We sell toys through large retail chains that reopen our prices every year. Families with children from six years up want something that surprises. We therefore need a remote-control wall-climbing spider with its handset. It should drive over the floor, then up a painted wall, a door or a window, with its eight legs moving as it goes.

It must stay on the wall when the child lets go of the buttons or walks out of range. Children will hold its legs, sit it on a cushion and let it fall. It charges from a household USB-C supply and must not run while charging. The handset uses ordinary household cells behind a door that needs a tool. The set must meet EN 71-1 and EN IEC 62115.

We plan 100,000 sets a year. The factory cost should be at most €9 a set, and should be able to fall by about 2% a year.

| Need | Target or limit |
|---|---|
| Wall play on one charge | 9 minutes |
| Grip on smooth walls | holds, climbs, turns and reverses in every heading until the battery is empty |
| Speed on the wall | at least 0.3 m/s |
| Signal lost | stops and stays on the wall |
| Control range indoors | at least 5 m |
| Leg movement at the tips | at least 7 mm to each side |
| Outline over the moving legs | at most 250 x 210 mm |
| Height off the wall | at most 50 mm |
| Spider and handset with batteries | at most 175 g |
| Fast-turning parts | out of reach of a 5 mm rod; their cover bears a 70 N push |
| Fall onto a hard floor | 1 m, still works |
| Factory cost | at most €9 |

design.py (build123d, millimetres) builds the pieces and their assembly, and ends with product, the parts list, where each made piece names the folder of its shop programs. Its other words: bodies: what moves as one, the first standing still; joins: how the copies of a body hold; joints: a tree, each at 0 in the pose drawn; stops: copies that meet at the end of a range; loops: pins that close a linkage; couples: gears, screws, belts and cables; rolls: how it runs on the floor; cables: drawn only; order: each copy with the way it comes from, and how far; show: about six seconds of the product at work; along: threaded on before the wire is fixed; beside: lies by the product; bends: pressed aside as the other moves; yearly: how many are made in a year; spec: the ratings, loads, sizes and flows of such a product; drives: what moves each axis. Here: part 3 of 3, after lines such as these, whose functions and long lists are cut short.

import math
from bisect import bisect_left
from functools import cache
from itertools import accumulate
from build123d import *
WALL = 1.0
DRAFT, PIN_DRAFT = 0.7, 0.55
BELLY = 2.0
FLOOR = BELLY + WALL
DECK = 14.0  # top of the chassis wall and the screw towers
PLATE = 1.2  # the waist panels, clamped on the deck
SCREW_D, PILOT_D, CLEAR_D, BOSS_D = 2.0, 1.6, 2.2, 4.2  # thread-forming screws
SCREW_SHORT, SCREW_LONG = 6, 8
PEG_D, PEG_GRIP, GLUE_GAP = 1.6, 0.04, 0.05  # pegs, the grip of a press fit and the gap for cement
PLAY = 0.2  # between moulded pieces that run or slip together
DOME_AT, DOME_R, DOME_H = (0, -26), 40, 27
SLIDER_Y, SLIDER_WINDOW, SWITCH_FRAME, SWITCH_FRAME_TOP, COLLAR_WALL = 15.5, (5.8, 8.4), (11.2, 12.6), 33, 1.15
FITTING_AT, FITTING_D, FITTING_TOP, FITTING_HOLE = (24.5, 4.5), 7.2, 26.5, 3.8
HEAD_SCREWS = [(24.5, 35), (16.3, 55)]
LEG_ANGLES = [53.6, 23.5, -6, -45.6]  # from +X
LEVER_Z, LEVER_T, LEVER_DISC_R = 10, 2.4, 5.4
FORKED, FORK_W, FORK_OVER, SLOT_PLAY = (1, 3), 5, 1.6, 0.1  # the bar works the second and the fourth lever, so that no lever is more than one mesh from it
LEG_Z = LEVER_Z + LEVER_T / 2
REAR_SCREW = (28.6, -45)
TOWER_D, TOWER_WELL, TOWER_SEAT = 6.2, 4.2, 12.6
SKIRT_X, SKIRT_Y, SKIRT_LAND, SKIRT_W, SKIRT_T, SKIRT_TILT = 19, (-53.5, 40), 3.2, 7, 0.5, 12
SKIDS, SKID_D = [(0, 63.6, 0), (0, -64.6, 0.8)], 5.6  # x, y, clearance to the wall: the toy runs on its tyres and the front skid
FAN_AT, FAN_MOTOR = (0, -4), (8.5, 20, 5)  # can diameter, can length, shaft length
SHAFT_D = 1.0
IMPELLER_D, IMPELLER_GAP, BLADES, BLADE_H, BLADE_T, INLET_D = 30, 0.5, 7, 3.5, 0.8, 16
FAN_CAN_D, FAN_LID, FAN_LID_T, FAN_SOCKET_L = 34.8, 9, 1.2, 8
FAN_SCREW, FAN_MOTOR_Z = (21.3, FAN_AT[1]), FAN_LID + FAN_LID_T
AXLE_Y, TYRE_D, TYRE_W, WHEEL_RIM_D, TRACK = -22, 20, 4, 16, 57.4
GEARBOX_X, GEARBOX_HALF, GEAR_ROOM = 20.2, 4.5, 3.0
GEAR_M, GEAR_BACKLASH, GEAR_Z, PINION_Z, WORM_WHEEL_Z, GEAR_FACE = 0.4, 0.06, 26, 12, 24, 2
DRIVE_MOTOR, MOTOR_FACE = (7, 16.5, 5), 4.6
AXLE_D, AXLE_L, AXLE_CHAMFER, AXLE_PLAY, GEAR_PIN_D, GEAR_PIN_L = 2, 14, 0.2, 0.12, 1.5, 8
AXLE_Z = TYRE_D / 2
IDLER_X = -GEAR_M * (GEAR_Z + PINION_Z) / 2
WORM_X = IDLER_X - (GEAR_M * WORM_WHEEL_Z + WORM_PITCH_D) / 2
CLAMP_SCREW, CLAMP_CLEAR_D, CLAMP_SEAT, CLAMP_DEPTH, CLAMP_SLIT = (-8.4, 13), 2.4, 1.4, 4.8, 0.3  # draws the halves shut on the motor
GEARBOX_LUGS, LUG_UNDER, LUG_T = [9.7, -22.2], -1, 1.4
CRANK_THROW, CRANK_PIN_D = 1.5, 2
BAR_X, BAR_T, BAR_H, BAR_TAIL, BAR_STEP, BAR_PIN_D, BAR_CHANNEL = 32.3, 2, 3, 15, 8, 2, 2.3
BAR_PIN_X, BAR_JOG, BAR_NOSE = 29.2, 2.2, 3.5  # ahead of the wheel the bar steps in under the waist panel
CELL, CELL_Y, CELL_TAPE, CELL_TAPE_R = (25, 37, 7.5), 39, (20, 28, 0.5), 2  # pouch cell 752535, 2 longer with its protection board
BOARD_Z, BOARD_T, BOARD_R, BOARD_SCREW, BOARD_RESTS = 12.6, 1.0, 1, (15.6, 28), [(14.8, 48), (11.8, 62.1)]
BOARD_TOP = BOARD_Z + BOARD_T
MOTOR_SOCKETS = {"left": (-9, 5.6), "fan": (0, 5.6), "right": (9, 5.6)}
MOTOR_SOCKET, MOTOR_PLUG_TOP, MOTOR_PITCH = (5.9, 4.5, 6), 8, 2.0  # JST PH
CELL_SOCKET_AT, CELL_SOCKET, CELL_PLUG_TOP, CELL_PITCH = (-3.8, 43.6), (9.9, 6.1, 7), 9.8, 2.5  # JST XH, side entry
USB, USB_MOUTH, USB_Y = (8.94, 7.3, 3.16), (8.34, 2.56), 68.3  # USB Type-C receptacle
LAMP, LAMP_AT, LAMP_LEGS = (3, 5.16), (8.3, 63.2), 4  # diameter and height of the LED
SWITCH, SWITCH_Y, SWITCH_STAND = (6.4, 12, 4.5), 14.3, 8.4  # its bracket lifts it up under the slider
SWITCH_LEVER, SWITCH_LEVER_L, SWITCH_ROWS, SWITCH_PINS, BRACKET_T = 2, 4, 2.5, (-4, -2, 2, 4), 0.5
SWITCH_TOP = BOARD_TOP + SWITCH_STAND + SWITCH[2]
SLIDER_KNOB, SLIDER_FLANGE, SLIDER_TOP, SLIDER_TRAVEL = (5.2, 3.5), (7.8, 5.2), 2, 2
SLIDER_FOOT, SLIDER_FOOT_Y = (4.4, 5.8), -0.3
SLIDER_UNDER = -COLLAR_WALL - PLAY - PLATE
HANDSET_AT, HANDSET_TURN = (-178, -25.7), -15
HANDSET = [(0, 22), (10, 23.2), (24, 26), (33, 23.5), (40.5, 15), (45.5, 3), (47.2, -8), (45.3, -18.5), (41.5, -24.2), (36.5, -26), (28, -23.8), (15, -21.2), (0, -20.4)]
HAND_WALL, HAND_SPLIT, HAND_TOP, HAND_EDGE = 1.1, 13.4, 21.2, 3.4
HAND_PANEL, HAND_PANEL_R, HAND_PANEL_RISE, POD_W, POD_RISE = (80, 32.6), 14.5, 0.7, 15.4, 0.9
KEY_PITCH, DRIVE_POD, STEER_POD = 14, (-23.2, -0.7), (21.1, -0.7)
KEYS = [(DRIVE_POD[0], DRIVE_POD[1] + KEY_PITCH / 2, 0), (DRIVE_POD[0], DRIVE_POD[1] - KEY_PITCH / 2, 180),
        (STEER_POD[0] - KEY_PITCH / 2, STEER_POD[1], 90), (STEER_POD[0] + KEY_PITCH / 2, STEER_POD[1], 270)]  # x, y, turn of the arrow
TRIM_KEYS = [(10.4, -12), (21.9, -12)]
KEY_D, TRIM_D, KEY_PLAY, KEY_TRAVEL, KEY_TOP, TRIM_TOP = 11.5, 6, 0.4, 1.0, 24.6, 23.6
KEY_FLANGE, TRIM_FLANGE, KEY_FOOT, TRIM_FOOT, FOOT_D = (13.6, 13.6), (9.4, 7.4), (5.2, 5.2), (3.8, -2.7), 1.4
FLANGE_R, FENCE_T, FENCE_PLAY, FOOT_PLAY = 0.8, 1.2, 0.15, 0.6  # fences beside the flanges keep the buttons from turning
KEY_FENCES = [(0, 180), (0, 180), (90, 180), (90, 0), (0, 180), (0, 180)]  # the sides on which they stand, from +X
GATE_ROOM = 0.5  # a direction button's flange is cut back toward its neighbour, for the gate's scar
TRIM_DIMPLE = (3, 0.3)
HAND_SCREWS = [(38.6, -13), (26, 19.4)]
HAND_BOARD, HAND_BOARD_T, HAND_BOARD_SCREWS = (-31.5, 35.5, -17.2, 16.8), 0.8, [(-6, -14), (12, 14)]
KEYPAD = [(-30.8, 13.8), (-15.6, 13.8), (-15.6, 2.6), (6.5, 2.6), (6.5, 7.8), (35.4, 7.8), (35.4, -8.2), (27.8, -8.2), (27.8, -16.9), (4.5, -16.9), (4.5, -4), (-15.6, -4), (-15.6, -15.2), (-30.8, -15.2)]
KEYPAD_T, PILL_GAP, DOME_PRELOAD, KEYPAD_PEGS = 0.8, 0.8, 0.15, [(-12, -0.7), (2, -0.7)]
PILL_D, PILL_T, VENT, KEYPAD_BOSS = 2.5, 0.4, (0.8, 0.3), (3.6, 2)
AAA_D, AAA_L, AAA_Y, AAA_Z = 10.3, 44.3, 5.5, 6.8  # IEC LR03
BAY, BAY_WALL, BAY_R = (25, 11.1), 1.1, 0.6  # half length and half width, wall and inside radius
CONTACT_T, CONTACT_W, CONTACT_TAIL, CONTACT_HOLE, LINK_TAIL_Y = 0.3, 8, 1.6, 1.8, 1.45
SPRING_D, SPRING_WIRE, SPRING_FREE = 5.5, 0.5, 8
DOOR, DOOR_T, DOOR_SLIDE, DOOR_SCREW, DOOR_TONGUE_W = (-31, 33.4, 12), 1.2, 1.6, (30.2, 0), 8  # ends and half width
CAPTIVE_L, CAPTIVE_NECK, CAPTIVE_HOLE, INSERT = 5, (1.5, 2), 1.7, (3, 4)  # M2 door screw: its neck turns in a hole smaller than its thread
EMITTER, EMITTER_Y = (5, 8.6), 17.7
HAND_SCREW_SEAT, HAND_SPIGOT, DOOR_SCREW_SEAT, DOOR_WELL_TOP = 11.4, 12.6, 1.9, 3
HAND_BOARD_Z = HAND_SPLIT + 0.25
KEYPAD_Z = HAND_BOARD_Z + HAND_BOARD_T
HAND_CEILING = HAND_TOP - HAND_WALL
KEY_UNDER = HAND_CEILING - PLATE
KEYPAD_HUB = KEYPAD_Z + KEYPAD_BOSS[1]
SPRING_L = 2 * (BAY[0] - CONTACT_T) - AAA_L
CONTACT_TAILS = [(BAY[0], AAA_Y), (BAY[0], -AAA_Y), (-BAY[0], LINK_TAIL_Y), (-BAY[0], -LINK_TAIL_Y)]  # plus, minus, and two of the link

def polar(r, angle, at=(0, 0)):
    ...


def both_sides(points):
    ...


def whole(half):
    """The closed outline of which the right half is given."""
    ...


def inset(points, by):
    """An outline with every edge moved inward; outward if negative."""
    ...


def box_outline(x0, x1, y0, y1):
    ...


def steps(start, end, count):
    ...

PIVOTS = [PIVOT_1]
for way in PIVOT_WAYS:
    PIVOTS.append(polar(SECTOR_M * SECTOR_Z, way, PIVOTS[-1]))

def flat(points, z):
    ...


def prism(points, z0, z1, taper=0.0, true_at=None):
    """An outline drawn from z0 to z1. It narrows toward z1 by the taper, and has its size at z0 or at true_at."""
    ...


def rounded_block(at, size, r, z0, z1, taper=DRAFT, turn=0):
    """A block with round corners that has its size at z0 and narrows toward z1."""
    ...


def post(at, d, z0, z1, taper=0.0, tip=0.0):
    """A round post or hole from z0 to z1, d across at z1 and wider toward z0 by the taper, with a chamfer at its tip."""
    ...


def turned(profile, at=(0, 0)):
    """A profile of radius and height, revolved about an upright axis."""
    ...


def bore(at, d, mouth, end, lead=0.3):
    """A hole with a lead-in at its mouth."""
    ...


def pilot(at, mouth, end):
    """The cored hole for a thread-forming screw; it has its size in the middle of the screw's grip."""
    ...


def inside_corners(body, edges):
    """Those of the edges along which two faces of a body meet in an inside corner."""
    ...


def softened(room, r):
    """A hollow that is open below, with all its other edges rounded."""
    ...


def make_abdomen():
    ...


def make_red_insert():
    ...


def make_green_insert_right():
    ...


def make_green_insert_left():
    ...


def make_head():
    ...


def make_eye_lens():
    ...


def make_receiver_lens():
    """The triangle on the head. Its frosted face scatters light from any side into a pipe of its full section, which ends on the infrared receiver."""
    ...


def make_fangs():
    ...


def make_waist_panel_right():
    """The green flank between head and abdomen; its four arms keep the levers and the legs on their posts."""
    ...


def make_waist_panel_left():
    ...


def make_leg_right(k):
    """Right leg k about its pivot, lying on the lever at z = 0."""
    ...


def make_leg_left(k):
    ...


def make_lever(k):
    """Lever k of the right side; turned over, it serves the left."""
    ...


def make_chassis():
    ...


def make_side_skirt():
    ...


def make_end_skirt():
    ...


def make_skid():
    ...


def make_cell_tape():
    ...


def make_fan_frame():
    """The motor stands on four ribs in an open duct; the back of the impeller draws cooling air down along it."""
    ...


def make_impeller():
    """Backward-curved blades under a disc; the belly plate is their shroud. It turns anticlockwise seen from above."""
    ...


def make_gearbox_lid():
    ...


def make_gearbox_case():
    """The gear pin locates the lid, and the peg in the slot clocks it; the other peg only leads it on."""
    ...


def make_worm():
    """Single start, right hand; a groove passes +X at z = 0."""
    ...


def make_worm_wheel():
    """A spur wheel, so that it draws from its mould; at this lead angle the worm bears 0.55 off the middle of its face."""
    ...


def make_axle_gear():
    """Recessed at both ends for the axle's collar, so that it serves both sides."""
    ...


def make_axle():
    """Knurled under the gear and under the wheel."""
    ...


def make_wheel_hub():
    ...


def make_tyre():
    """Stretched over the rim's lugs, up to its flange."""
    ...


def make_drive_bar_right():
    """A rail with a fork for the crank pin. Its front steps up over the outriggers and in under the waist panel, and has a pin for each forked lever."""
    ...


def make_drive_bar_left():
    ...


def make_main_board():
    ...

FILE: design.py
def make_slider():
    """About the top of its frame. It is shut in between the frame's roof and the top of the switch, and its foot takes the lever down to the root."""
    sole, half, y = SWITCH_TOP + PLAY / 2 - SWITCH_FRAME_TOP, (SWITCH_LEVER - PEG_GRIP) / 2, SWITCH_Y - SLIDER_Y
    with BuildPart() as slider:
        add(rounded_block((0, 0), SLIDER_FLANGE, 1, SLIDER_UNDER, SLIDER_UNDER + PLATE, 0))
        add(rounded_block((0, 0), SLIDER_KNOB, 0.6, SLIDER_UNDER + PLATE, SLIDER_TOP, 1))
        add([prism(box_outline(-4, 4, y - 0.3, y + 0.3), SLIDER_TOP, SLIDER_TOP - 0.3, 30) for y in (-0.65, 0.65)], mode=Mode.SUBTRACT)
        add(rounded_block((0, SLIDER_FOOT_Y), SLIDER_FOOT, 0.4, SLIDER_UNDER, sole))
        hole = box_outline(-half, half, y - half, y + half)
        add([prism(hole, sole, SWITCH_TOP + SWITCH_LEVER_L - SWITCH_FRAME_TOP), prism(inset(hole, -0.2), sole, sole + 0.3, 33)], mode=Mode.SUBTRACT)
    return slider.part


# ======== Handset

@cache
def pebble(end, wall=0.0):
    """One half of the handset's body, from the split to a flat face at the height end."""
    way = math.copysign(1, end - HAND_SPLIT)
    outline, reach = inset(whole(HANDSET), wall), abs(end - HAND_SPLIT) - wall
    profile = Edge.make_bezier((0, 0), (0.25, 0.6 * reach), (0.5, reach - 0.6), (HAND_EDGE - wall / 2, reach))
    half_x, half_y = max(x for x, _ in outline), max(y for _, y in outline)
    rings = [Edge.make_spline([Vector(x * (1 - p.X / half_x), y * (1 - p.X / half_y), HAND_SPLIT + way * p.Y) for x, y in outline[5:] + outline[:5]], periodic=True)
             for p in (profile @ u for u in steps(0, 1, 9))]
    with BuildPart() as body:
        loft([Face(Wire(ring)) for ring in rings])
    return body.part


def emitter_seat():
    """Half of it in each shell: a bore for the diode's body."""
    return Solid.make_cylinder((EMITTER[0] + PLAY) / 2, 10, Plane((0, EMITTER_Y, HAND_SPLIT), x_dir=(1, 0, 0), z_dir=(0, 1, 0)))

def key_fences():
    """Ribs under the front that stand beside the buttons' flanges; their tips lead the flanges in."""
    foot, fences = KEY_UNDER - KEY_TRAVEL, []
    for at, flange, ways in zip(key_places(), len(KEYS) * [KEY_FLANGE] + len(TRIM_KEYS) * [TRIM_FLANGE], KEY_FENCES):
        for way in ways:
            near, half = flange[0] / 2 + FENCE_PLAY, flange[1] / 2 - 0.4
            outline = box_outline(near, near + FENCE_T, -half, half)
            fences.append(Location(at, way) * (prism(outline, HAND_CEILING + 0.2, foot + 0.5) + prism(outline, foot + 0.5, foot, 20)))
    return fences


def make_handset_front():
    face = HAND_TOP + HAND_PANEL_RISE
    with BuildPart() as front:
        add(pebble(HAND_TOP))
        add(rounded_block((0, 0), HAND_PANEL, HAND_PANEL_R, face, HAND_SPLIT + 2, -1))
        chamfer(front.edges().group_by(Axis.Z)[-1], 0.4)
        for at, turn in ((DRIVE_POD, 90), (STEER_POD, 0)):
            with BuildSketch(Plane.XY.offset(face - 0.3)):
                with Locations(Location(at, turn)):
                    SlotCenterToCenter(KEY_PITCH, POD_W)
            extrude(amount=POD_RISE + 0.3)
        chamfer(front.edges().group_by(Axis.Z)[-1], 0.6)
        add(pebble(HAND_TOP, HAND_WALL), mode=Mode.SUBTRACT)
        # Screw bosses, the buttons' fences, and the posts whose pegs carry the keypad
        add([*[post(at, BOSS_D, HAND_CEILING + 0.2, HAND_SPIGOT, DRAFT) for at in both_sides(HAND_SCREWS)],
             *key_fences(),
             *[post(at, 3, HAND_CEILING, KEYPAD_HUB, DRAFT) for at in KEYPAD_PEGS],
             *[post(at, PEG_D, KEYPAD_HUB, KEYPAD_Z, tip=0.3) for at in KEYPAD_PEGS]])
        add([*[pilot(at, HAND_SPIGOT, HAND_CEILING - 0.3) for at in both_sides(HAND_SCREWS)],
             *[bore(key[:2], KEY_D + KEY_PLAY, HAND_CEILING, face + POD_RISE) for key in KEYS],
             *[bore(at, TRIM_D + KEY_PLAY, HAND_CEILING, face + POD_RISE) for at in TRIM_KEYS],
             emitter_seat()], mode=Mode.SUBTRACT)
    return front.part


def cell_bay(grow=0.0):
    """The hollow in the handset's back: the door's recess, the well for its screw, and the bay for two AAA cells."""
    x0, x1, half = DOOR
    with BuildPart() as bay:
        add(prism(inset(box_outline(x0, x1 + DOOR_SLIDE, -half, half), -0.15 - grow), 0, DOOR_T + grow))
        add(prism(inset(box_outline(DOOR_SCREW[0] - 3.2, x1 + DOOR_SLIDE, -3.2, 3.2), -0.15 - grow), 0, DOOR_WELL_TOP + grow))
        add(softened(prism(inset(box_outline(-BAY[0], BAY[0], -BAY[1], BAY[1]), -grow), 0, HAND_SPLIT - BAY_WALL + grow, DRAFT, HAND_SPLIT - BAY_WALL), BAY_R + grow))
    return bay.part


def handset_wells():
    return [post(at, TOWER_WELL, 0, HAND_SCREW_SEAT, DRAFT) for at in both_sides(HAND_SCREWS)]


def tongue_window():
    half = DOOR_TONGUE_W / 2 + 0.2
    return prism(box_outline(DOOR[0] - DOOR_SLIDE - 0.4, DOOR[0] + DOOR_SLIDE + 2.3, -half, half), WALL, 3.5)


def make_handset_back():
    screws, inside, insert_floor = both_sides(HAND_SCREWS), pebble(0, HAND_WALL / 2), DOOR_WELL_TOP + INSERT[1] + 1
    tail_slots = [box_outline(*sorted((x, x - math.copysign(1.2, x))), y - CONTACT_TAIL / 2 - 0.2, y + CONTACT_TAIL / 2 + 0.2) for x, y in CONTACT_TAILS]
    with BuildPart() as bay:
        add(cell_bay(BAY_WALL))
        fillet(inside_corners(bay.part, bay.edges()), BAY_R)
    with BuildPart() as back:
        add(pebble(0))
        add(pebble(0, HAND_WALL), mode=Mode.SUBTRACT)
        # Cell bay, screw towers, bosses, and the ribs under the board and behind the diode
        add([bay.part, *[post(at, TOWER_D + 0.2, 0, HAND_SPLIT, DRAFT) & inside for at in screws],
             *[post(at, BOSS_D, WALL, HAND_BOARD_Z, DRAFT) for at in HAND_BOARD_SCREWS],
             post(DOOR_SCREW, 2 * INSERT[0], DOOR_WELL_TOP, insert_floor + WALL, DRAFT),
             *[prism(box_outline(x - 0.6, x + 0.6, WALL - BAY[1], BAY[1] - WALL), HAND_SPLIT, HAND_BOARD_Z) for x in (-22, 0, 22)],
             prism(box_outline(-0.5, 0.5, BAY[1] + 0.5, EMITTER_Y - PLAY), WALL, HAND_SPLIT - 0.6, DRAFT, HAND_SPLIT - 0.6)])
        add([cell_bay(), tongue_window(), emitter_seat(), *handset_wells(),
             *[prism(slot, HAND_SPLIT - BAY_WALL - BAY_R, HAND_SPLIT) for slot in tail_slots],
             *[post(at, CLEAR_D, HAND_SCREW_SEAT, HAND_SPLIT) for at in screws],
             *[bore(at, BOSS_D + 0.15, HAND_SPLIT, HAND_SPIGOT, 0.15) for at in screws],
             *[pilot(at, HAND_BOARD_Z, HAND_WALL + 0.3) for at in HAND_BOARD_SCREWS],
             bore(DOOR_SCREW, INSERT[0], DOOR_WELL_TOP, insert_floor)], mode=Mode.SUBTRACT)
    return back.part


def door_well():
    return post(DOOR_SCREW, TOWER_WELL, 0, DOOR_SCREW_SEAT, 1)


def make_door():
    """Its screw is driven through the tight hole once and then stays in it."""
    x0, x1, half = DOOR
    with BuildPart() as door:
        add(prism(box_outline(x0, x1, -half, half), 0, DOOR_T))
        add(post(DOOR_SCREW, TOWER_D, DOOR_T, DOOR_WELL_TOP, 1))
        add(prism(box_outline(x0 - DOOR_SLIDE + 0.3, x0 + 2, -DOOR_TONGUE_W / 2, DOOR_TONGUE_W / 2), WALL + 0.05, WALL + 1.1))
        add([door_well(), bore(DOOR_SCREW, CAPTIVE_HOLE, DOOR_SCREW_SEAT, DOOR_WELL_TOP, 0.2)], mode=Mode.SUBTRACT)
    return door.part


def key_feet(foot):
    return [foot, (-foot[0], -foot[1])]


def key(d, top, flange, feet):
    """A button with a flange under the front, and feet that stop on the board."""
    with BuildPart() as button:
        add(post((0, 0), d, HAND_CEILING, top, 1))
        fillet(button.edges().group_by(Axis.Z)[-1], 0.08 * d)
        add(rounded_block((0, 0), flange, FLANGE_R, KEY_UNDER, HAND_CEILING, 0))
        add([post(at, FOOT_D, KEY_UNDER, KEYPAD_Z + KEY_TRAVEL, 1) for at in feet])
    return button.part


@cache
def make_button():
    with BuildPart() as button:
        add(key(KEY_D, KEY_TOP, KEY_FLANGE, both_sides(key_feet(KEY_FOOT))))
        add(turned([(1.5, KEY_UNDER), (KEY_D / 2 - 1.2, KEY_UNDER), (KEY_D / 2 - 1.3, KEY_TOP - 1.7), (1.6, KEY_TOP - 1.7)]), mode=Mode.SUBTRACT)
        split(bisect_by=Plane.XZ.offset(KEY_FLANGE[1] / 2 - GATE_ROOM), keep=Keep.BOTTOM)
        add(prism([(0, 3.4), (-2.9, -1.7), (2.9, -1.7)], KEY_TOP, KEY_TOP - 0.5, 40), mode=Mode.SUBTRACT)
    return button.part


@cache
def make_trim_button():
    with BuildPart() as button:
        add(key(TRIM_D, TRIM_TOP, TRIM_FLANGE, key_feet(TRIM_FOOT)))
        add(post((0, 0), TRIM_DIMPLE[0] - 1, TRIM_TOP, TRIM_TOP - TRIM_DIMPLE[1], 60), mode=Mode.SUBTRACT)
        add(post((0, 0), 2.6, KEY_UNDER, TRIM_TOP - 1.5, 1), mode=Mode.SUBTRACT)
    return button.part


def key_places():
    return [k[:2] for k in KEYS] + TRIM_KEYS


def keypad_hollows():
    return [turned([(0, KEYPAD_Z), (2.65, KEYPAD_Z), (2.65, KEYPAD_Z + 0.6), (1.55, KEYPAD_Z + 2), (1.45, KEYPAD_Z + PILL_GAP), (0, KEYPAD_Z + PILL_GAP)], at) for at in key_places()]


def keypad_vents():
    """A channel from each dome to the hole of one of its button's feet."""
    vents = []
    for at, foot in zip(key_places(), len(KEYS) * [KEY_FOOT] + len(TRIM_KEYS) * [TRIM_FOOT]):
        channel = prism(box_outline(2, math.hypot(*foot), -VENT[0] / 2, VENT[0] / 2), KEYPAD_Z, KEYPAD_Z + VENT[1])
        vents.append(Location(at, math.degrees(math.atan2(foot[1], foot[0]))) * channel)
    return vents


def make_pill():
    """Conductive rubber; it is laid in the keypad's mould."""
    return post((0, 0), PILL_D, 0, PILL_T)


def pill_places():
    return [Location((*at, KEYPAD_Z + PILL_GAP)) for at in key_places()]


def make_keypad():
    """Six domes that push the buttons up."""
    mat, top = KEYPAD_Z + KEYPAD_T, KEY_UNDER + DOME_PRELOAD
    feet = [(x + dx, y + dy) for x, y, _ in KEYS for dx, dy in both_sides(key_feet(KEY_FOOT))] + [(x + dx, y + dy) for x, y in TRIM_KEYS for dx, dy in key_feet(TRIM_FOOT)]
    with BuildPart() as pad:
        with BuildSketch(Plane.XY.offset(KEYPAD_Z)):
            add(flat(KEYPAD, 0))
            with Locations(feet):
                Circle(FOOT_D / 2 + FOOT_PLAY, mode=Mode.SUBTRACT)
            with Locations([contact_pad(*at) for at in CONTACT_TAILS]):
                Circle(CONTACT_TAIL, mode=Mode.SUBTRACT)
        extrude(amount=KEYPAD_T)
        add([post(at, KEYPAD_BOSS[0], mat, KEYPAD_HUB, 3) for at in KEYPAD_PEGS])
        add([turned([(0, mat), (3.25, mat), (2, KEYPAD_Z + 2.35), (1.95, top), (0, top)], at) for at in key_places()])
        add([*keypad_hollows(), *[bore(at, PEG_D, KEYPAD_HUB, KEYPAD_Z) for at in KEYPAD_PEGS]], mode=Mode.SUBTRACT)
        add([*keypad_vents(), *[place * make_pill() for place in pill_places()]], mode=Mode.SUBTRACT)
    return pad.part


def contact_pad(x, y):
    """Where a contact's tail passes through the board."""
    return (x - math.copysign(CONTACT_T / 2, x), y)


def make_handset_board():
    with BuildPart() as board:
        with BuildSketch() as outline:
            add(flat(box_outline(*HAND_BOARD), 0))
            fillet(outline.vertices(), BOARD_R)
            with Locations(HAND_BOARD_SCREWS):
                Circle(CLEAR_D / 2, mode=Mode.SUBTRACT)
            with Locations([contact_pad(*at) for at in CONTACT_TAILS]):
                Circle(CONTACT_HOLE / 2, mode=Mode.SUBTRACT)
        extrude(amount=HAND_BOARD_T)
    return board.part


def contact_outline(cells):
    """A flat contact for one cell or for two, with as many solder tails; corners are x, y, radius."""
    low, high, tip, tail = -CONTACT_W / 2, HAND_SPLIT - BAY_WALL - BAY_R - AAA_Z, KEYPAD_Z - AAA_Z + 0.6, CONTACT_TAIL / 2
    right = (cells - 1) * AAA_Y + CONTACT_W / 2
    tails = [corner for x in ([0] if cells == 1 else [-LINK_TAIL_Y, LINK_TAIL_Y]) for corner in ((x - tail, high, 0.15), (x - tail, tip, 0.4), (x + tail, tip, 0.4), (x + tail, high, 0.15))]
    return [(-right, low, 0.8), (-right, high, 0.8), *tails, (right, high, 0.8), (right, low, 0.8)]


def contact(cells):
    corners = contact_outline(cells)
    with BuildPart() as plate:
        with BuildSketch() as sketch:
            add(flat([corner[:2] for corner in corners], 0))
            for x, y, r in corners:
                fillet(sketch.vertices().sort_by_distance((x, y, 0))[0], r)
        extrude(amount=CONTACT_T)
    return plate.part


def make_cell_contact():
    return contact(1)


def make_link_contact():
    return contact(2)


def make_cell_spring():
    with BuildPart() as spring:  # a coil, drawn as its envelope at the fitted length
        with BuildSketch():
            Circle(SPRING_D / 2)
            Circle(SPRING_D / 2 - SPRING_WIRE, mode=Mode.SUBTRACT)
        extrude(amount=SPRING_L)
    return spring.part


# ======== Bought parts

ON_BASE = (Align.CENTER, Align.CENTER, Align.MIN)


def make_screw(length):
    with BuildPart() as screw:
        add(turned([(0, 1.66), (1.3, 1.66), (1.9, 0.96), (1.9, 0), (SCREW_D / 2, 0), (SCREW_D / 2, 1.6 - length), (0.2, -length), (0, -length)]))
        with BuildSketch(Plane.XY.offset(1.66)):
            Rectangle(2, 0.45)
            Rectangle(0.45, 2)
        extrude(amount=-0.9, mode=Mode.SUBTRACT)
    return screw.part


def make_captive_screw():
    r, (neck, neck_l) = SCREW_D / 2, CAPTIVE_NECK
    with BuildPart() as screw:
        add(turned([(0, 1.6), (1.2, 1.6), (1.9, 0.7), (1.9, 0), (neck / 2, 0), (neck / 2, -neck_l), (r, -neck_l), (r, 0.25 - CAPTIVE_L), (r - 0.25, -CAPTIVE_L), (0, -CAPTIVE_L)]))
        with BuildSketch(Plane.XY.offset(1.6)):
            Rectangle(2, 0.45)
            Rectangle(0.45, 2)
        extrude(amount=-0.9, mode=Mode.SUBTRACT)
    return screw.part


def make_threaded_insert():
    return turned([(SCREW_D / 2, 0), (INSERT[0] / 2, 0), (INSERT[0] / 2, -INSERT[1]), (SCREW_D / 2, -INSERT[1])])


def make_gear_pin():
    with BuildPart() as pin:
        Cylinder(GEAR_PIN_D / 2, GEAR_PIN_L, align=ON_BASE)
        chamfer(pin.edges().filter_by(GeomType.CIRCLE), 0.15)
    return pin.part


def make_motor(size):
    """A coreless motor's can, standing on its front face."""
    d, length, _ = size
    with BuildPart() as can:
        Cylinder(d / 2, length, align=ON_BASE)
        chamfer(can.edges().filter_by(GeomType.CIRCLE), 0.3)
        Cylinder(SHAFT_D / 2 + 0.02, length - 2, align=ON_BASE, mode=Mode.SUBTRACT)
    return can.part


def make_motor_shaft(size):
    _, length, out = size
    return post((0, 0), SHAFT_D, length - 2.05, -out, tip=0.15)  # its knurled end is drawn plain


def make_cell():
    with BuildPart() as cell:
        Box(*CELL, align=ON_BASE)
        fillet(cell.edges().filter_by(Axis.Y), 1.5)
    return cell.part


def make_aaa_cell():
    r = AAA_D / 2
    return turned([(0, 0), (r - 0.4, 0), (r, 0.5), (r, AAA_L - 1.7), (r - 0.4, AAA_L - 1.2), (1.85, AAA_L - 1.2), (1.85, AAA_L), (0, AAA_L)])


def make_diode(d, height):
    """A leaded lamp with its flange on z = 0."""
    with BuildPart() as lamp:
        Cylinder(d / 2, height - d / 2, align=ON_BASE)
        with Locations((0, 0, height - d / 2)):
            Sphere(d / 2, arc_size1=0, align=ON_BASE)
        Cylinder(d / 2 + 0.4, 1, align=ON_BASE)
        with Locations((0, 0, -LAMP_LEGS)):
            Box(3, 0.5, LAMP_LEGS, align=ON_BASE)
    return lamp.part


def make_socket(size):
    """A shrouded header, open along +Z, with a keyway."""
    with BuildPart() as socket:
        Box(*size, align=ON_BASE)
        with Locations((0, 0, 1.5)):
            Box(size[0] - 1.2, size[1] - 1.2, size[2], align=ON_BASE, mode=Mode.SUBTRACT)
        with Locations((0, size[1] / 2, 2.5)):
            Box(1.2, 2, size[2], align=ON_BASE, mode=Mode.SUBTRACT)
    return socket.part


def make_plug(size, top):
    with BuildPart() as plug:
        with Locations((0, 0, 1.5)):
            Box(size[0] - 1.2 + PEG_GRIP, size[1] - 1.2 + PEG_GRIP, top - 1.5, align=ON_BASE)
        with Locations((0, size[1] / 2 - 0.6, 2.7)):
            Box(1, 1, size[2] - 2.7, align=ON_BASE)
        with Locations((0, 0, top - 1)):
            Box(size[0] - 0.2, size[1] - 0.6, 1, align=ON_BASE)
    return plug.part


def make_usb_socket():
    """Hangs under z = 0 with its mouth at y = 0."""
    with BuildPart() as socket:
        mouth = Plane((0, 0, -USB[2] / 2), x_dir=(1, 0, 0), z_dir=(0, -1, 0))
        with BuildSketch(mouth):
            RectangleRounded(USB[0], USB[2], 1.3)
        extrude(amount=USB[1])
        with BuildSketch(mouth):
            RectangleRounded(*USB_MOUTH, 1.1)
            Rectangle(6.7, 0.7, mode=Mode.SUBTRACT)
        extrude(amount=6.2, mode=Mode.SUBTRACT)
    return socket.part


def make_switch():
    """On its support bracket, with two rows of long pins."""
    with BuildPart() as body:
        with Locations((0, 0, SWITCH_STAND)):
            Box(*SWITCH, align=ON_BASE)
        with Locations((0, 0, SWITCH_STAND + 2)):
            Box(SWITCH_LEVER + 0.1, SWITCH_LEVER + 2 * SLIDER_TRAVEL, SWITCH[2], align=ON_BASE, mode=Mode.SUBTRACT)
        with Locations(both_sides([((SWITCH[0] - BRACKET_T) / 2, 0)])):
            Box(BRACKET_T, SWITCH[1] - 3, SWITCH_STAND, align=ON_BASE)
        with Locations(both_sides([(SWITCH_ROWS / 2, y) for y in SWITCH_PINS])):
            Box(0.4, 0.6, SWITCH_STAND, align=ON_BASE)
    return body.part


def make_switch_lever():
    half = SWITCH_LEVER / 2
    return prism(box_outline(-half, half, -half, half), SWITCH_STAND + 2, SWITCH_STAND + SWITCH[2] + SWITCH_LEVER_L)


# ======== Places

SIDES = {"right": 1, "left": -1}
ORDINALS = ["First", "Second", "Third", "Fourth"]
HAND = Location((*HANDSET_AT, 0), (0, 0, HANDSET_TURN))
WORM_Y, IDLER_Y = AXLE_Y + WORM_X, AXLE_Y + IDLER_X
CELL_Z = FLOOR + CELL_TAPE[2]
CELL_SOCKET_PLACE = Location(Plane((*CELL_SOCKET_AT, BOARD_TOP + CELL_SOCKET[1] / 2), x_dir=(0, -1, 0), z_dir=(-1, 0, 0)))
UPSIDE_DOWN = (180, 0, 0)


def on_axle(x, way=1, y=AXLE_Y):
    """The frame of the drive pieces, with its Z toward the right, or toward the left if way is -1."""
    return Location(Plane((x, y, AXLE_Z), x_dir=(0, way, 0), z_dir=(way, 0, 0)))


def on_worm(side, z):
    return Location((side * GEARBOX_X, WORM_Y, AXLE_Z + z), (0, 0, 90))


def on_pivot(k, side):
    return Location((side * PIVOTS[k][0], PIVOTS[k][1], LEVER_Z), (0, 90 - 90 * side, 0))


def on_lever(k, side):
    return Location((side * PIVOTS[k][0], PIVOTS[k][1], LEG_Z), (0, 0, 90 + side * (LEG_ANGLES[k] - 90)))


def on_land(x, y, turn):
    return Location((x, y, BELLY), (0, 0, turn)) * Location((0, 0, 0), (-SKIRT_TILT, 0, 0))


def in_bay(x, y, way):
    """A frame on a cell's axis with its Z along the handset's X."""
    return HAND * Location(Plane((x, y, AAA_Z), x_dir=(0, way, 0), z_dir=(way, 0, 0)))


if __name__ == "__main__":
    short_screw, long_screw, levers = make_screw(SCREW_SHORT), make_screw(SCREW_LONG), [make_lever(k) for k in range(4)]
    skirt_middle, bay_end = sum(SKIRT_Y) / 2, BAY[0] - CONTACT_T
    assembly = Compound(children=[
        Location() * make_chassis(),  # Chassis-1
        Location() * make_abdomen(),  # Abdomen shell-1
        Location() * make_red_insert(),  # Back insert-1
        Location() * make_green_insert_right(),  # Right flank insert-1
        Location() * make_green_insert_left(),  # Left flank insert-1
        Location() * make_head(),  # Head shell-1
        Location() * make_eye_lens(),  # Eye lens-1
        Location() * make_receiver_lens(),  # Receiver lens-1
        Location() * make_fangs(),  # Fangs-1
        Location() * make_waist_panel_right(),  # Right waist panel-1
        Location() * make_waist_panel_left(),  # Left waist panel-1
        *[on_pivot(0, side) * levers[0] for side in SIDES.values()],  # First lever
        *[on_pivot(1, side) * levers[1] for side in SIDES.values()],  # Second lever
        *[on_pivot(2, side) * levers[2] for side in SIDES.values()],  # Third lever
        *[on_pivot(3, side) * levers[3] for side in SIDES.values()],  # Fourth lever
        on_lever(0, 1) * make_leg_right(0),  # First right leg-1
        on_lever(1, 1) * make_leg_right(1),  # Second right leg-1
        on_lever(2, 1) * make_leg_right(2),  # Third right leg-1
        on_lever(3, 1) * make_leg_right(3),  # Fourth right leg-1
        on_lever(0, -1) * make_leg_left(0),  # First left leg-1
        on_lever(1, -1) * make_leg_left(1),  # Second left leg-1
        on_lever(2, -1) * make_leg_left(2),  # Third left leg-1
        on_lever(3, -1) * make_leg_left(3),  # Fourth left leg-1
        on_axle(BAR_X) * make_drive_bar_right(),  # Right drive bar-1
        on_axle(-BAR_X) * make_drive_bar_left(),  # Left drive bar-1
        *[on_axle(side * GEARBOX_X) * make_gearbox_case() for side in SIDES.values()],  # Gearbox case
        *[on_axle(side * GEARBOX_X) * make_gearbox_lid() for side in SIDES.values()],  # Gearbox lid
        *[on_axle(side * GEARBOX_X) * Location((*CLAMP_SCREW, CLAMP_SEAT)) * short_screw for side in SIDES.values()],  # Motor clamp screw
        *[on_worm(side, MOTOR_FACE) * make_motor(DRIVE_MOTOR) for side in SIDES.values()],  # Drive motor
        *[on_worm(side, MOTOR_FACE) * make_motor_shaft(DRIVE_MOTOR) for side in SIDES.values()],  # Drive motor shaft
        *[on_worm(side, 0) * make_worm() for side in SIDES.values()],  # Worm
        *[on_axle(side * GEARBOX_X - GEAR_PIN_L / 2, y=IDLER_Y) * make_gear_pin() for side in SIDES.values()],  # Gear pin
        *[on_axle(side * GEARBOX_X, y=IDLER_Y) * make_worm_wheel() for side in SIDES.values()],  # Worm wheel
        *[on_axle(side * GEARBOX_X) * make_axle_gear() for side in SIDES.values()],  # Axle gear
        *[on_axle(side * GEARBOX_X, side) * make_axle() for side in SIDES.values()],  # Axle
        *[on_axle(side * GEARBOX_X, side) * make_wheel_hub() for side in SIDES.values()],  # Wheel hub
        *[on_axle(side * GEARBOX_X, side) * make_tyre() for side in SIDES.values()],  # Tyre
        *[Location((side * GEARBOX_X, AXLE_Y + y, AXLE_Z + LUG_UNDER + LUG_T)) * short_screw for side in SIDES.values() for y in GEARBOX_LUGS],  # Gearbox screw
        Location((*FAN_AT, 0)) * make_fan_frame(),  # Fan frame-1
        Location((*FAN_AT, FAN_MOTOR_Z)) * make_motor(FAN_MOTOR),  # Fan motor-1
        Location((*FAN_AT, FAN_MOTOR_Z)) * make_motor_shaft(FAN_MOTOR),  # Fan motor shaft-1
        Location((*FAN_AT, 0)) * make_impeller(),  # Impeller-1
        *[Location((*at, FAN_MOTOR_Z)) * short_screw for at in both_sides([FAN_SCREW])],  # Fan screw
        Location((0, CELL_Y, FLOOR)) * make_cell_tape(),  # Cell tape-1
        Location((0, CELL_Y, CELL_Z)) * make_cell(),  # Lithium cell-1
        Location((0, 0, BOARD_Z)) * make_main_board(),  # Main board-1
        *[Location((*at, BOARD_TOP)) * short_screw for at in both_sides([BOARD_SCREW])],  # Board screw
        *[Location((*at, BOARD_TOP)) * make_socket(MOTOR_SOCKET) for at in MOTOR_SOCKETS.values()],  # Motor socket
        *[Location((*at, BOARD_TOP)) * make_plug(MOTOR_SOCKET, MOTOR_PLUG_TOP) for at in MOTOR_SOCKETS.values()],  # Motor plug
        CELL_SOCKET_PLACE * make_socket(CELL_SOCKET),  # Cell socket-1
        CELL_SOCKET_PLACE * make_plug(CELL_SOCKET, CELL_PLUG_TOP),  # Cell plug-1
        Location((0, USB_Y, BOARD_Z)) * make_usb_socket(),  # Charging socket-1
        *[Location((*at, BOARD_TOP + LAMP_LEGS)) * make_diode(*LAMP) for at in both_sides([LAMP_AT])],  # Eye LED
        Location((0, SWITCH_Y, BOARD_TOP)) * make_switch(),  # Mode switch-1
        Location((0, SWITCH_Y, BOARD_TOP)) * make_switch_lever(),  # Mode switch lever-1
        Location((0, SLIDER_Y, SWITCH_FRAME_TOP)) * make_slider(),  # Slider-1
        *[Location((*at, TOWER_SEAT), UPSIDE_DOWN) * long_screw for at in both_sides(HEAD_SCREWS)],  # Head screw
        *[Location((*at, TOWER_SEAT), UPSIDE_DOWN) * long_screw for at in both_sides([FITTING_AT, REAR_SCREW])],  # Abdomen screw
        *[Location(at) * make_skid() for at in SKIDS],  # Skid
        *[on_land(side * SKIRT_X, skirt_middle, -90 * side) * make_side_skirt() for side in SIDES.values()],  # Side skirt
        *[on_land(0, y, turn) * make_end_skirt() for y, turn in zip(SKIRT_Y, (180, 0))],  # End skirt
        HAND * make_handset_back(),  # Handset back-1
        HAND * make_handset_front(),  # Handset front-1
        HAND * make_door(),  # Cell door-1
        HAND * Location((0, 0, HAND_BOARD_Z)) * make_handset_board(),  # Handset board-1
        HAND * make_keypad(),  # Keypad-1
        *[HAND * place * make_pill() for place in pill_places()],  # Carbon pill
        *[HAND * Location((x, y, 0), (0, 0, turn)) * make_button() for x, y, turn in KEYS],  # Button
        *[HAND * Location((*at, 0)) * make_trim_button() for at in TRIM_KEYS],  # Trim button
        HAND * Location((0, EMITTER_Y, HAND_SPLIT), (-90, 0, 0)) * make_diode(*EMITTER),  # Infrared LED-1
        *[in_bay(BAY[0], way * AAA_Y, -1) * make_cell_contact() for way in (-1, 1)],  # Cell contact
        in_bay(-BAY[0], 0, 1) * make_link_contact(),  # Link contact-1
        *[in_bay(-way * bay_end, way * AAA_Y, way) * make_cell_spring() for way in (-1, 1)],  # Cell spring
        *[in_bay(way * (bay_end - AAA_L), way * AAA_Y, way) * make_aaa_cell() for way in (-1, 1)],  # AAA cell
        *[HAND * Location((*at, KEYPAD_Z)) * short_screw for at in HAND_BOARD_SCREWS],  # Handset board screw
        *[HAND * Location((*at, HAND_SCREW_SEAT), UPSIDE_DOWN) * short_screw for at in both_sides(HAND_SCREWS)],  # Handset screw
        HAND * Location((*DOOR_SCREW, DOOR_WELL_TOP), UPSIDE_DOWN) * make_threaded_insert(),  # Door insert-1
        HAND * Location((*DOOR_SCREW, DOOR_SCREW_SEAT), UPSIDE_DOWN) * make_captive_screw(),  # Door screw-1
    ])


# ======== The product

UP, DOWN, RIGHT, LEFT, AHEAD, BACK = (0, 0, 1), (0, 0, -1), (1, 0, 0), (-1, 0, 0), (0, 1, 0), (0, -1, 0)
HAND_X = (*polar(1, HANDSET_TURN), 0)
SWINGS = [math.degrees(math.atan(CRANK_THROW / (PIVOTS[k][0] - BAR_PIN_X))) for k in (1, 1, 1, 3)]  # the first and the third lever follow the second
GREY, DARK, RED, GREEN, LIME = "#59595c plastic", "#2c2c2e plastic", "#dc1410 plastic", "#22d414 plastic", "#8cf018 plastic"
DRIVE_MOTOR_NAME = "coreless DC motor 716, 3.7 V 0.6 A, 24000 rpm unloaded, knurled 1 mm shaft"
FAN_MOTOR_NAME = "coreless DC motor 8520, wound for 3.2 V 1.85 A, 33000 rpm under load, knurled 1 mm shaft"
SWITCH_NAME = "slide switch DP3T with detents, 0.5 A 50 V, on a support bracket, 2 mm square lever 4 mm long"
BUTTONS = [f"Button-{n + 1}" for n in range(len(KEYS))] + [f"Trim button-{n + 1}" for n in range(len(TRIM_KEYS))]
PILLS = [f"Carbon pill-{n + 1}" for n in range(len(BUTTONS))]
KEY_NAMES = ["forward key", "back key", "left key", "right key", "left trim", "right trim"]


def made(name, material, finish, **more):
    return {name: {"folder": name.lower().replace(" ", "_"), "material": material, "finish": finish, **more}}


def bought(name, what, finish, material, grams):
    return {name: {"bought": what, "finish": finish, "material": material, "grams": grams}}


def copies(name, count):
    return [f"{name}-{n + 1}" for n in range(count)]


def put(names, way=UP, travel=30):
    return {"put": [names] if isinstance(names, str) else names, "from": way, "travel": travel}


def group(name, first, *rest):
    return {"group": name, "steps": [{"put": [first] if isinstance(first, str) else first}, *rest]}


def wire(d, colour, *points):
    return {"d": d, "finish": f"{colour} plastic", "through": [["frame", at, way] for at, way in points]}


def drive_leads(name, side):
    """From the motor's cap over the fan to the plug."""
    top, (x, y), plug = AXLE_Z + MOTOR_FACE + DRIVE_MOTOR[1], MOTOR_SOCKETS[name], BOARD_TOP + MOTOR_PLUG_TOP
    return [wire(0.7, colour, ((side * GEARBOX_X + dx, WORM_Y, top), UP), ((side * (GEARBOX_X - 1.5) + dx, WORM_Y + 4, top + 4), (-0.3 * side, 1, 0)),
                 ((x + side * 3 + dx, -16, top), (-0.2 * side, 1, -0.3)), ((x + dx, y - 4, plug + 4.2), (0, 1, -0.2)), ((x + dx, y, plug), DOWN))
            for colour, dx in (("red", -MOTOR_PITCH / 2), ("black", MOTOR_PITCH / 2))]


def fan_leads():
    top, (x, y), plug = FAN_MOTOR_Z + FAN_MOTOR[1], MOTOR_SOCKETS["fan"], BOARD_TOP + MOTOR_PLUG_TOP
    return [wire(0.9, colour, ((x + dx, FAN_AT[1] + 1, top), UP), ((x + dx, FAN_AT[1] + 4.5, top + 3.5), AHEAD), ((x + dx, y, top - 3), DOWN), ((x + dx, y, plug), DOWN))
            for colour, dx in (("red", -MOTOR_PITCH / 2), ("black", MOTOR_PITCH / 2))]


def cell_leads():
    """Plus, thermistor and minus: out of the cell's protection board, along the wall and up past the board."""
    lane, start, plug_x, plug_z = -19.6, CELL_Y - CELL[1] / 2 + 1.5, CELL_SOCKET_AT[0] - CELL_PLUG_TOP, BOARD_TOP + CELL_SOCKET[1] / 2
    leads = []
    for n, colour in enumerate(("red", "white", "black")):
        y, z = CELL_SOCKET_AT[1] + (n - 1) * CELL_PITCH, CELL_Z + 5 - 1.4 * n
        leads.append(wire(1.1, colour, ((-CELL[0] / 2, start, z), LEFT), ((lane, start + 6, z), AHEAD), ((lane, y - 4.2, z), AHEAD), ((lane, y, z + 4.2), UP), ((plug_x, y, plug_z), RIGHT)))
    return leads


pieces = {
    **made("Chassis", "ABS", DARK),
    **made("Abdomen shell", "ABS", "#48484b plastic"),
    **made("Back insert", "ABS", RED),
    **made("Right flank insert", "ABS", GREEN),
    **made("Left flank insert", "ABS", GREEN),
    **made("Head shell", "ABS", "#515154 plastic"),
    **made("Eye lens", "PC", "#f01828 plastic"),  # the resin is tinted and clear
    **made("Receiver lens", "PC", LIME),  # the resin is tinted, light-diffusing and clear to infrared
    **made("Fangs", "TPE", GREY),  # about 45 Shore D, like the legs
    **made("Right waist panel", "ABS", GREEN),
    **made("Left waist panel", "ABS", GREEN),
    **made("Right drive bar", "acetal (POM)", DARK),
    **made("Left drive bar", "acetal (POM)", DARK),
    **made("Gearbox case", "PA6", DARK),
    **made("Gearbox lid", "PA6", DARK),
    **made("Worm", "acetal (POM)", "white plastic"),
    **made("Worm wheel", "PA6", "#e8e0c8 plastic"),
    **made("Axle gear", "acetal (POM)", "white plastic"),
    **made("Axle", "stainless steel 304", "stainless steel"),
    **made("Wheel hub", "acetal (POM)", DARK),
    **made("Tyre", "silicone", "black rubber"),
    **made("Fan frame", "PA6-GF30", DARK),
    **made("Impeller", "PA6", "#e8e0c8 plastic"),
    **made("Cell tape", "foam", "white plastic"),
    **made("Main board", "FR4", "black plastic"),
    **made("Slider", "ABS", "#18181a plastic"),
    **made("Skid", "acetal (POM)", "white plastic"),

    **made("Side skirt", "fabric", "black fabric"),
    **made("End skirt", "fabric", "black fabric"),
    **made("Handset back", "PP", "#4a4a4c plastic"),
    **made("Handset front", "PP", "#4a4a4c plastic"),
    **made("Cell door", "PP", "#4a4a4c plastic"),
    **made("Handset board", "FR4", "green plastic"),
    **made("Keypad", "silicone", "#c8c8c8 plastic"),
    **made("Button", "ABS", "#f5101c plastic"),
    **made("Trim button", "ABS", "#f5101c plastic"),
    **made("Cell contact", "brass C260", "nickel"),
    **made("Link contact", "brass C260", "nickel"),
    **made("Cell spring", "spring steel", "nickel"),
    **bought("Drive motor", DRIVE_MOTOR_NAME, "steel", "steel", 2.7),
    **bought("Drive motor shaft", DRIVE_MOTOR_NAME, "steel", "steel", 0.13),
    **bought("Fan motor", FAN_MOTOR_NAME, "steel", "steel", 4.9),
    **bought("Fan motor shaft", FAN_MOTOR_NAME, "steel", "steel", 0.15),
    **bought("Lithium cell", "lithium pouch cell 752535, rechargeable, 3.7 V 450 mAh 20C, with protection board and thermistor", "aluminium", "lithium polymer", 12.5),
    **bought("Motor socket", "JST PH 2-pin socket, 2 A", "white plastic", "PA6", 0.1),
    **bought("Motor plug", "JST PH 2-pin plug, 2 A", "white plastic", "PA6", 0.1),
    **bought("Cell socket", "JST XH 3-pin side-entry socket, 3 A", "white plastic", "PA6", 0.3),
    **bought("Cell plug", "JST XH 3-pin plug, 3 A", "white plastic", "PA6", 0.2),
    **bought("Charging socket", "USB-C socket, 6-pin, 5 V", "steel", "steel", 0.5),
    **bought("Mode switch", SWITCH_NAME, "steel", "steel", 0.6),
    **bought("Mode switch lever", SWITCH_NAME, "black plastic", "acetal (POM)", 0.1),
    **bought("Infrared LED", "infrared LED 5 mm, 940 nm, 1.3 V 20 mA", "#101018 plastic", "epoxy", 0.3),
    **bought("Carbon pill", f"conductive rubber pill for keypads, {PILL_D} x {PILL_T}, carbon in silicone, under 100 ohm", "black rubber", "silicone", 0.003),
    "Door screw": {"bought": f"captive pan-head screw M{SCREW_D:g}x{CAPTIVE_L}, cross recess, neck {CAPTIVE_NECK[0]} x {CAPTIVE_NECK[1]}", "finish": "zinc steel", "material": "steel", "grams": 0.2,
                   "threads": [{"male": True, "d": SCREW_D, "pitch": 0.4, "from": (0, 0, -CAPTIVE_NECK[1]), "to": (0, 0, -CAPTIVE_L)}]},
    "Door insert": {"bought": f"INSERT M{SCREW_D:g}x{INSERT[1]}"},
    "Eye LED": {"bought": "LED 3", "finish": "red plastic"},
    "Gear pin": {"bought": f"ISO2338 {GEAR_PIN_D}x{GEAR_PIN_L}"},
    "AAA cell": {"bought": "CELL AAA"},
    **{f"{use} screw": {"bought": f"TAPPING {SCREW_D:g}x{SCREW_SHORT}"} for use in ("Gearbox", "Motor clamp", "Fan", "Board", "Handset board", "Handset")},
    **{f"{use} screw": {"bought": f"TAPPING {SCREW_D:g}x{SCREW_LONG}"} for use in ("Head", "Abdomen")},
}
for ordinal in ORDINALS:
    pieces |= made(f"{ordinal} lever", "PP", LIME) | made(f"{ordinal} right leg", "TPE", "#67676a plastic") | made(f"{ordinal} left leg", "TPE", "#67676a plastic")

bodies = {"frame": ["Chassis-1"], "fan": ["Impeller-1", "Fan motor shaft-1"], "slider": ["Slider-1", "Mode switch lever-1"], **{key: [copy] for key, copy in zip(KEY_NAMES, BUTTONS)}}
joints = [{"name": "fan", "type": "hinge", "on": "frame", "moves": "fan", "at": (*FAN_AT, FAN_LID), "axis": UP},
          {"name": "mode", "type": "slide", "on": "frame", "moves": "slider", "at": (0, SWITCH_Y, SWITCH_TOP), "axis": AHEAD,
           "range": [-SLIDER_TRAVEL, SLIDER_TRAVEL], "holds_by": ["Mode switch-1", "Mode switch lever-1"]},
          *[{"name": key, "type": "slide", "on": "frame", "moves": key, "at": tuple((HAND * Location((*at, HAND_TOP))).position), "axis": DOWN, "range": [0, KEY_TRAVEL]}
            for key, at in zip(KEY_NAMES, key_places())]]
joins = [["Fan motor-1", "Fan frame-1", "press"], ["Fan motor-1", "Fan frame-1", "snap"], ["Impeller-1", "Fan motor shaft-1", "press"], ["Slider-1", "Mode switch lever-1", "press"],
         ["Cell tape-1", "Chassis-1", "glue"], ["Lithium cell-1", "Cell tape-1", "glue"],  # the tape's own adhesive
         ["Cell plug-1", "Cell socket-1", "press"],  # the plugs hold by their friction locks and pull out by hand
         *[[plug, socket, "press"] for plug, socket in zip(copies("Motor plug", 3), copies("Motor socket", 3))],
         *[[part, "Main board-1", "solder"] for part in (*copies("Motor socket", 3), *copies("Eye LED", 2), "Cell socket-1", "Charging socket-1", "Mode switch-1")],
         *[[part, "Abdomen shell-1", "glue"] for part in ("Back insert-1", "Right flank insert-1", "Left flank insert-1")],  # solvent cement
         ["Eye lens-1", "Head shell-1", "glue"], ["Receiver lens-1", "Head shell-1", "glue"],
         *[[skid, "Chassis-1", "snap"] for skid in copies("Skid", 2)],
         *[[flap, "Chassis-1", "glue"] for flap in copies("Side skirt", 2) + copies("End skirt", 2)],  # transfer tape on the lands; the free edges fold back off the screw wells
         *[[part, "Handset board-1", "solder"] for part in (*copies("Cell contact", 2), "Link contact-1", "Infrared LED-1")],
         *[[pill, "Keypad-1", "overmould"] for pill in PILLS],
         ["Door insert-1", "Handset back-1", "press"],  # pressed in hot
         ["Cell spring-1", "Cell contact-1", "solder"], ["Cell spring-2", "Link contact-1", "solder"]]
drives = [{"joint": "fan", "by": ["Fan motor-1", "Fan motor shaft-1"], "rated": 0.001, "peak": 0.00103, "speed": 33000 * 6}]  # the peak is at the 1.9 A that the controller allows
couples, loops, drive_steps, leg_steps = [], [], [], []
for n, (name, side) in enumerate(SIDES.items(), 1):
    wheel, idler, rotor, bar = (f"{name} {what}" for what in ("wheel", "worm wheel", "worm", "bar"))
    legs = [f"{name} leg {k + 1}" for k in range(4)]
    outward, rail = (side, 0, 0), f"{name.capitalize()} drive bar-1"
    bodies |= {wheel: [f"Axle-{n}", f"Axle gear-{n}", f"Wheel hub-{n}", f"Tyre-{n}"], idler: [f"Worm wheel-{n}"], rotor: [f"Worm-{n}", f"Drive motor shaft-{n}"], bar: [rail]}
    joints += [{"name": wheel, "type": "hinge", "on": "frame", "moves": wheel, "at": (side * GEARBOX_X, AXLE_Y, AXLE_Z), "axis": LEFT},
               {"name": idler, "type": "hinge", "on": "frame", "moves": idler, "at": (side * GEARBOX_X, IDLER_Y, AXLE_Z), "axis": LEFT},
               {"name": rotor, "type": "hinge", "on": "frame", "moves": rotor, "at": (side * GEARBOX_X, WORM_Y, AXLE_Z + MOTOR_FACE), "axis": DOWN},
               {"name": bar, "type": "slide", "on": "frame", "moves": bar, "at": (side * BAR_X, AXLE_Y, FLOOR + BAR_H / 2), "axis": AHEAD, "range": [-CRANK_THROW, CRANK_THROW]}]
    joins += [[f"Worm-{n}", f"Drive motor shaft-{n}", "press"], [f"Axle gear-{n}", f"Axle-{n}", "press"], [f"Wheel hub-{n}", f"Axle-{n}", "press"],
              [f"Tyre-{n}", f"Wheel hub-{n}", "snap"]]
    # 52 to 1 and 39% efficient when greased: the rated torque takes 0.4 A and the peak 0.52 A
    drives.append({"joint": wheel, "by": [f"Drive motor-{n}", f"Drive motor shaft-{n}"], "rated": 0.01, "peak": 0.014, "speed": 350 * 6})
    couples += [{"follows": idler, "drive": wheel, "ratio": -GEAR_Z / PINION_Z, "between": [f"Worm wheel-{n}", f"Axle gear-{n}"]},
                {"follows": rotor, "drive": idler, "ratio": WORM_WHEEL_Z, "between": [f"Worm-{n}", f"Worm wheel-{n}"]}]
    loops += [{"between": [bar, wheel], "type": "slot", "at": (side * BAR_X, AXLE_Y, AXLE_Z + CRANK_THROW), "axis": RIGHT, "along": UP},
              *[{"between": [legs[k], bar], "type": "slot", "at": (side * BAR_PIN_X, PIVOTS[k][1], LEVER_Z), "axis": UP, "along": RIGHT} for k in FORKED]]
    for k, (leg, ordinal) in enumerate(zip(legs, ORDINALS)):
        lever, limb = f"{ordinal} lever-{n}", f"{ordinal} {name} leg-1"
        bodies[leg] = [lever, limb]
        joints.append({"name": leg, "type": "hinge", "on": "frame", "moves": leg, "at": (side * PIVOTS[k][0], PIVOTS[k][1], LEVER_Z), "axis": UP, "range": [-SWINGS[k], SWINGS[k]]})
        joins.append([limb, lever, "snap"])
        leg_steps += [group(leg, lever, put(limb, travel=10)), put(f"@{leg}", travel=15)]
        if k not in FORKED:
            couples.append({"follows": leg, "drive": legs[1], "ratio": -1, "between": [lever, f"Second lever-{n}"]})
    drive_steps += [
        {"put": [rail], "path": [(0, 3.6, 0), (0, 0, 20)]},
        group(f"{name} motor", [f"Drive motor-{n}", f"Drive motor shaft-{n}"], put(f"Worm-{n}", DOWN, 10)),
        group(f"{name} axle", f"Axle-{n}", put(f"Axle gear-{n}", (-side, 0, 0), 12)),
        group(f"{name} tyred wheel", f"Wheel hub-{n}", put(f"Tyre-{n}", (-side, 0, 0), 10)),
        # Before the lid goes on, 0.1 g of PAO grease with PTFE is dosed onto the worm, its collars and journal, the teeth and the bores
        group(f"{name} greased drive", f"Gearbox case-{n}", *[put(part, RIGHT, 20) for part in (f"Gear pin-{n}", f"Worm wheel-{n}", f"@{name} axle", f"@{name} motor", f"Gearbox lid-{n}", f"Motor clamp screw-{n}")],
              put(f"@{name} tyred wheel", outward, 12)),
        put(f"@{name} greased drive")]

product = {
    "name": "Remote-control wall-climbing spider",
    "yearly": 100000,
    "pieces": pieces,
    "bodies": bodies,
    "joins": joins,
    "joints": joints,
    "couples": couples,
    "loops": loops,
    "drives": drives,
    "stops": [*[{"joint": "mode", "at": end * SLIDER_TRAVEL, "between": ["Mode switch lever-1", "Mode switch-1"]} for end in (1, -1)],
              *[{"joint": key, "at": at, "between": [copy, stop]} for key, copy in zip(KEY_NAMES, BUTTONS) for at, stop in ((0, "Handset front-1"), (KEY_TRAVEL, "Handset board-1"))]],
    "bends": [["Keypad-1", copy] for copy in BUTTONS],
    "rolls": {"along": AHEAD, "wheels": [["right wheel", "Tyre-1"], ["left wheel", "Tyre-2"]]},
    "beside": ["Handset back-1"],
    # Cell rail, 3.7 V, 2.4 A with all three motors at their rating and 3 A with all at their limits: lithium cell, three-wire lead with its thermistor, XH plug BT1.
    # Charging rail, 5 V 0.25 A: USB-C socket J5 to the TP4056 charger U3, which feeds the cell rail only while the mode switch SW1 stands at off.
    # Switched rail, 3.7 V: the mode switch SW1 works the power transistor Q10, which cuts all drives, the controller U1, the receiver U4 and the eyes.
    # Fan motor, 3.2 V 1.85 A: transistor Q1 (rated at 3 V of gate), freewheeling diode D3, PH plug J3, its own pair of wires. The controller pulses Q1 to hold 3.2 V on average,
    # which takes 1.6 A from the cell at 3.7 V. It reads the shunt R17, starts the fan under 1.9 A, and cuts it if it jams.
    # Drive motors, 0.4 A each: bridges Q2 to Q9, PH plugs J2 (left) and J4 (right), a pair of wires each. The controller reads the shunts R19 and R18, ramps every start and
    # reversal so that a motor stays within 0.55 A, and stops a wheel that is held for a second, while the fan runs on.
    # Handset, 3 V 20 mA: two AAA cells, contacts soldered into its board, keypad with its carbon pills, encoder and infrared LED.
    "cables": [*drive_leads("right", 1), *drive_leads("left", -1), *fan_leads(), *cell_leads()],
    "order": [
        {"put": ["Chassis-1"]},
        *drive_steps,
        put(copies("Gearbox screw", 4)),
        group("fan unit", "Fan frame-1", put(["Fan motor-1", "Fan motor shaft-1"], travel=20), put("Impeller-1", DOWN, 10)),
        put("@fan unit"),
        put(copies("Fan screw", 2)),
        put("Cell tape-1"),
        put("Lithium cell-1"),
        group("main board", "Main board-1", put([*copies("Motor socket", 3), "Cell socket-1", *copies("Eye LED", 2)]), put(["Mode switch-1", "Mode switch lever-1"]), put("Charging socket-1", DOWN)),
        put("@main board"),
        put(copies("Board screw", 2)),
        put(copies("Motor plug", 3), travel=10),
        put("Cell plug-1", LEFT, 7),
        put("Slider-1", travel=15),
        *leg_steps,
        put(["Right waist panel-1", "Left waist panel-1", "Fangs-1"]),
        group("head", "Head shell-1", put(["Eye lens-1", "Receiver lens-1"], DOWN, 20)),
        put("@head"),
        put(copies("Head screw", 4), DOWN),
        group("abdomen", "Abdomen shell-1", put(["Back insert-1", "Right flank insert-1", "Left flank insert-1"], DOWN)),
        put("@abdomen"),
        put(copies("Abdomen screw", 4), DOWN),
        put(copies("Skid", 2), DOWN, 10),
        put(copies("Side skirt", 2), DOWN, 10),
        put(copies("End skirt", 2), DOWN, 10),
        group("handset board", "Handset board-1", put("Infrared LED-1", DOWN, 10)),
        group("minus contact", "Cell contact-1", put("Cell spring-1", [-v for v in HAND_X], 8)),
        group("link", "Link contact-1", put("Cell spring-2", HAND_X, 8)),
        group("handset back", "Handset back-1", put("Door insert-1", DOWN, 10), put("@handset board"), put(copies("Handset board screw", 2)),
              put("@minus contact", DOWN), put("Cell contact-2", DOWN), put("@link", DOWN)),
        group("keypad", "Keypad-1", put(PILLS, DOWN, 5)),  # they come out of the mould as one
        # The handset is built face down: the buttons drop between their fences, and the keypad onto its pegs
        group("handset", "Handset front-1", put(BUTTONS, DOWN), put("@keypad", DOWN), put("@handset back", DOWN), put(copies("Handset screw", 4), DOWN), put(copies("AAA cell", 2), DOWN),
              {"put": ["Cell door-1"], "path": [[v * (DOOR_SLIDE - 0.1) for v in HAND_X], (0, 0, -10)]}, put("Door screw-1", DOWN)),
        put("@handset")],
    "show": [{"move": {"mode": SLIDER_TRAVEL}, "seconds": 0.5},
             {"light": True, "move": {"fan": 1440}, "seconds": 0.8, "steady": True},
             {"move": {"forward key": KEY_TRAVEL, "fan": 2160}, "seconds": 0.4},
             {"move": {"roll": 160, "fan": 7200}, "seconds": 2.8, "steady": True},
             {"move": {"forward key": 0, "back key": KEY_TRAVEL, "fan": 7920}, "seconds": 0.4},
             {"move": {"roll": 80, "fan": 10440}, "seconds": 1.4, "steady": True}],
    "spec": {"size": [None, None, 44], "grams": 151, "volts": 3.7, "run_hours": 0.15,
             "flows": [{"of": "air", "in": (*polar(INLET_D / 2 - 1.3, 45, FAN_AT), BELLY + WALL / 2), "out": (BAR_X, DOME_AT[1] - 10, DECK)}]},
}
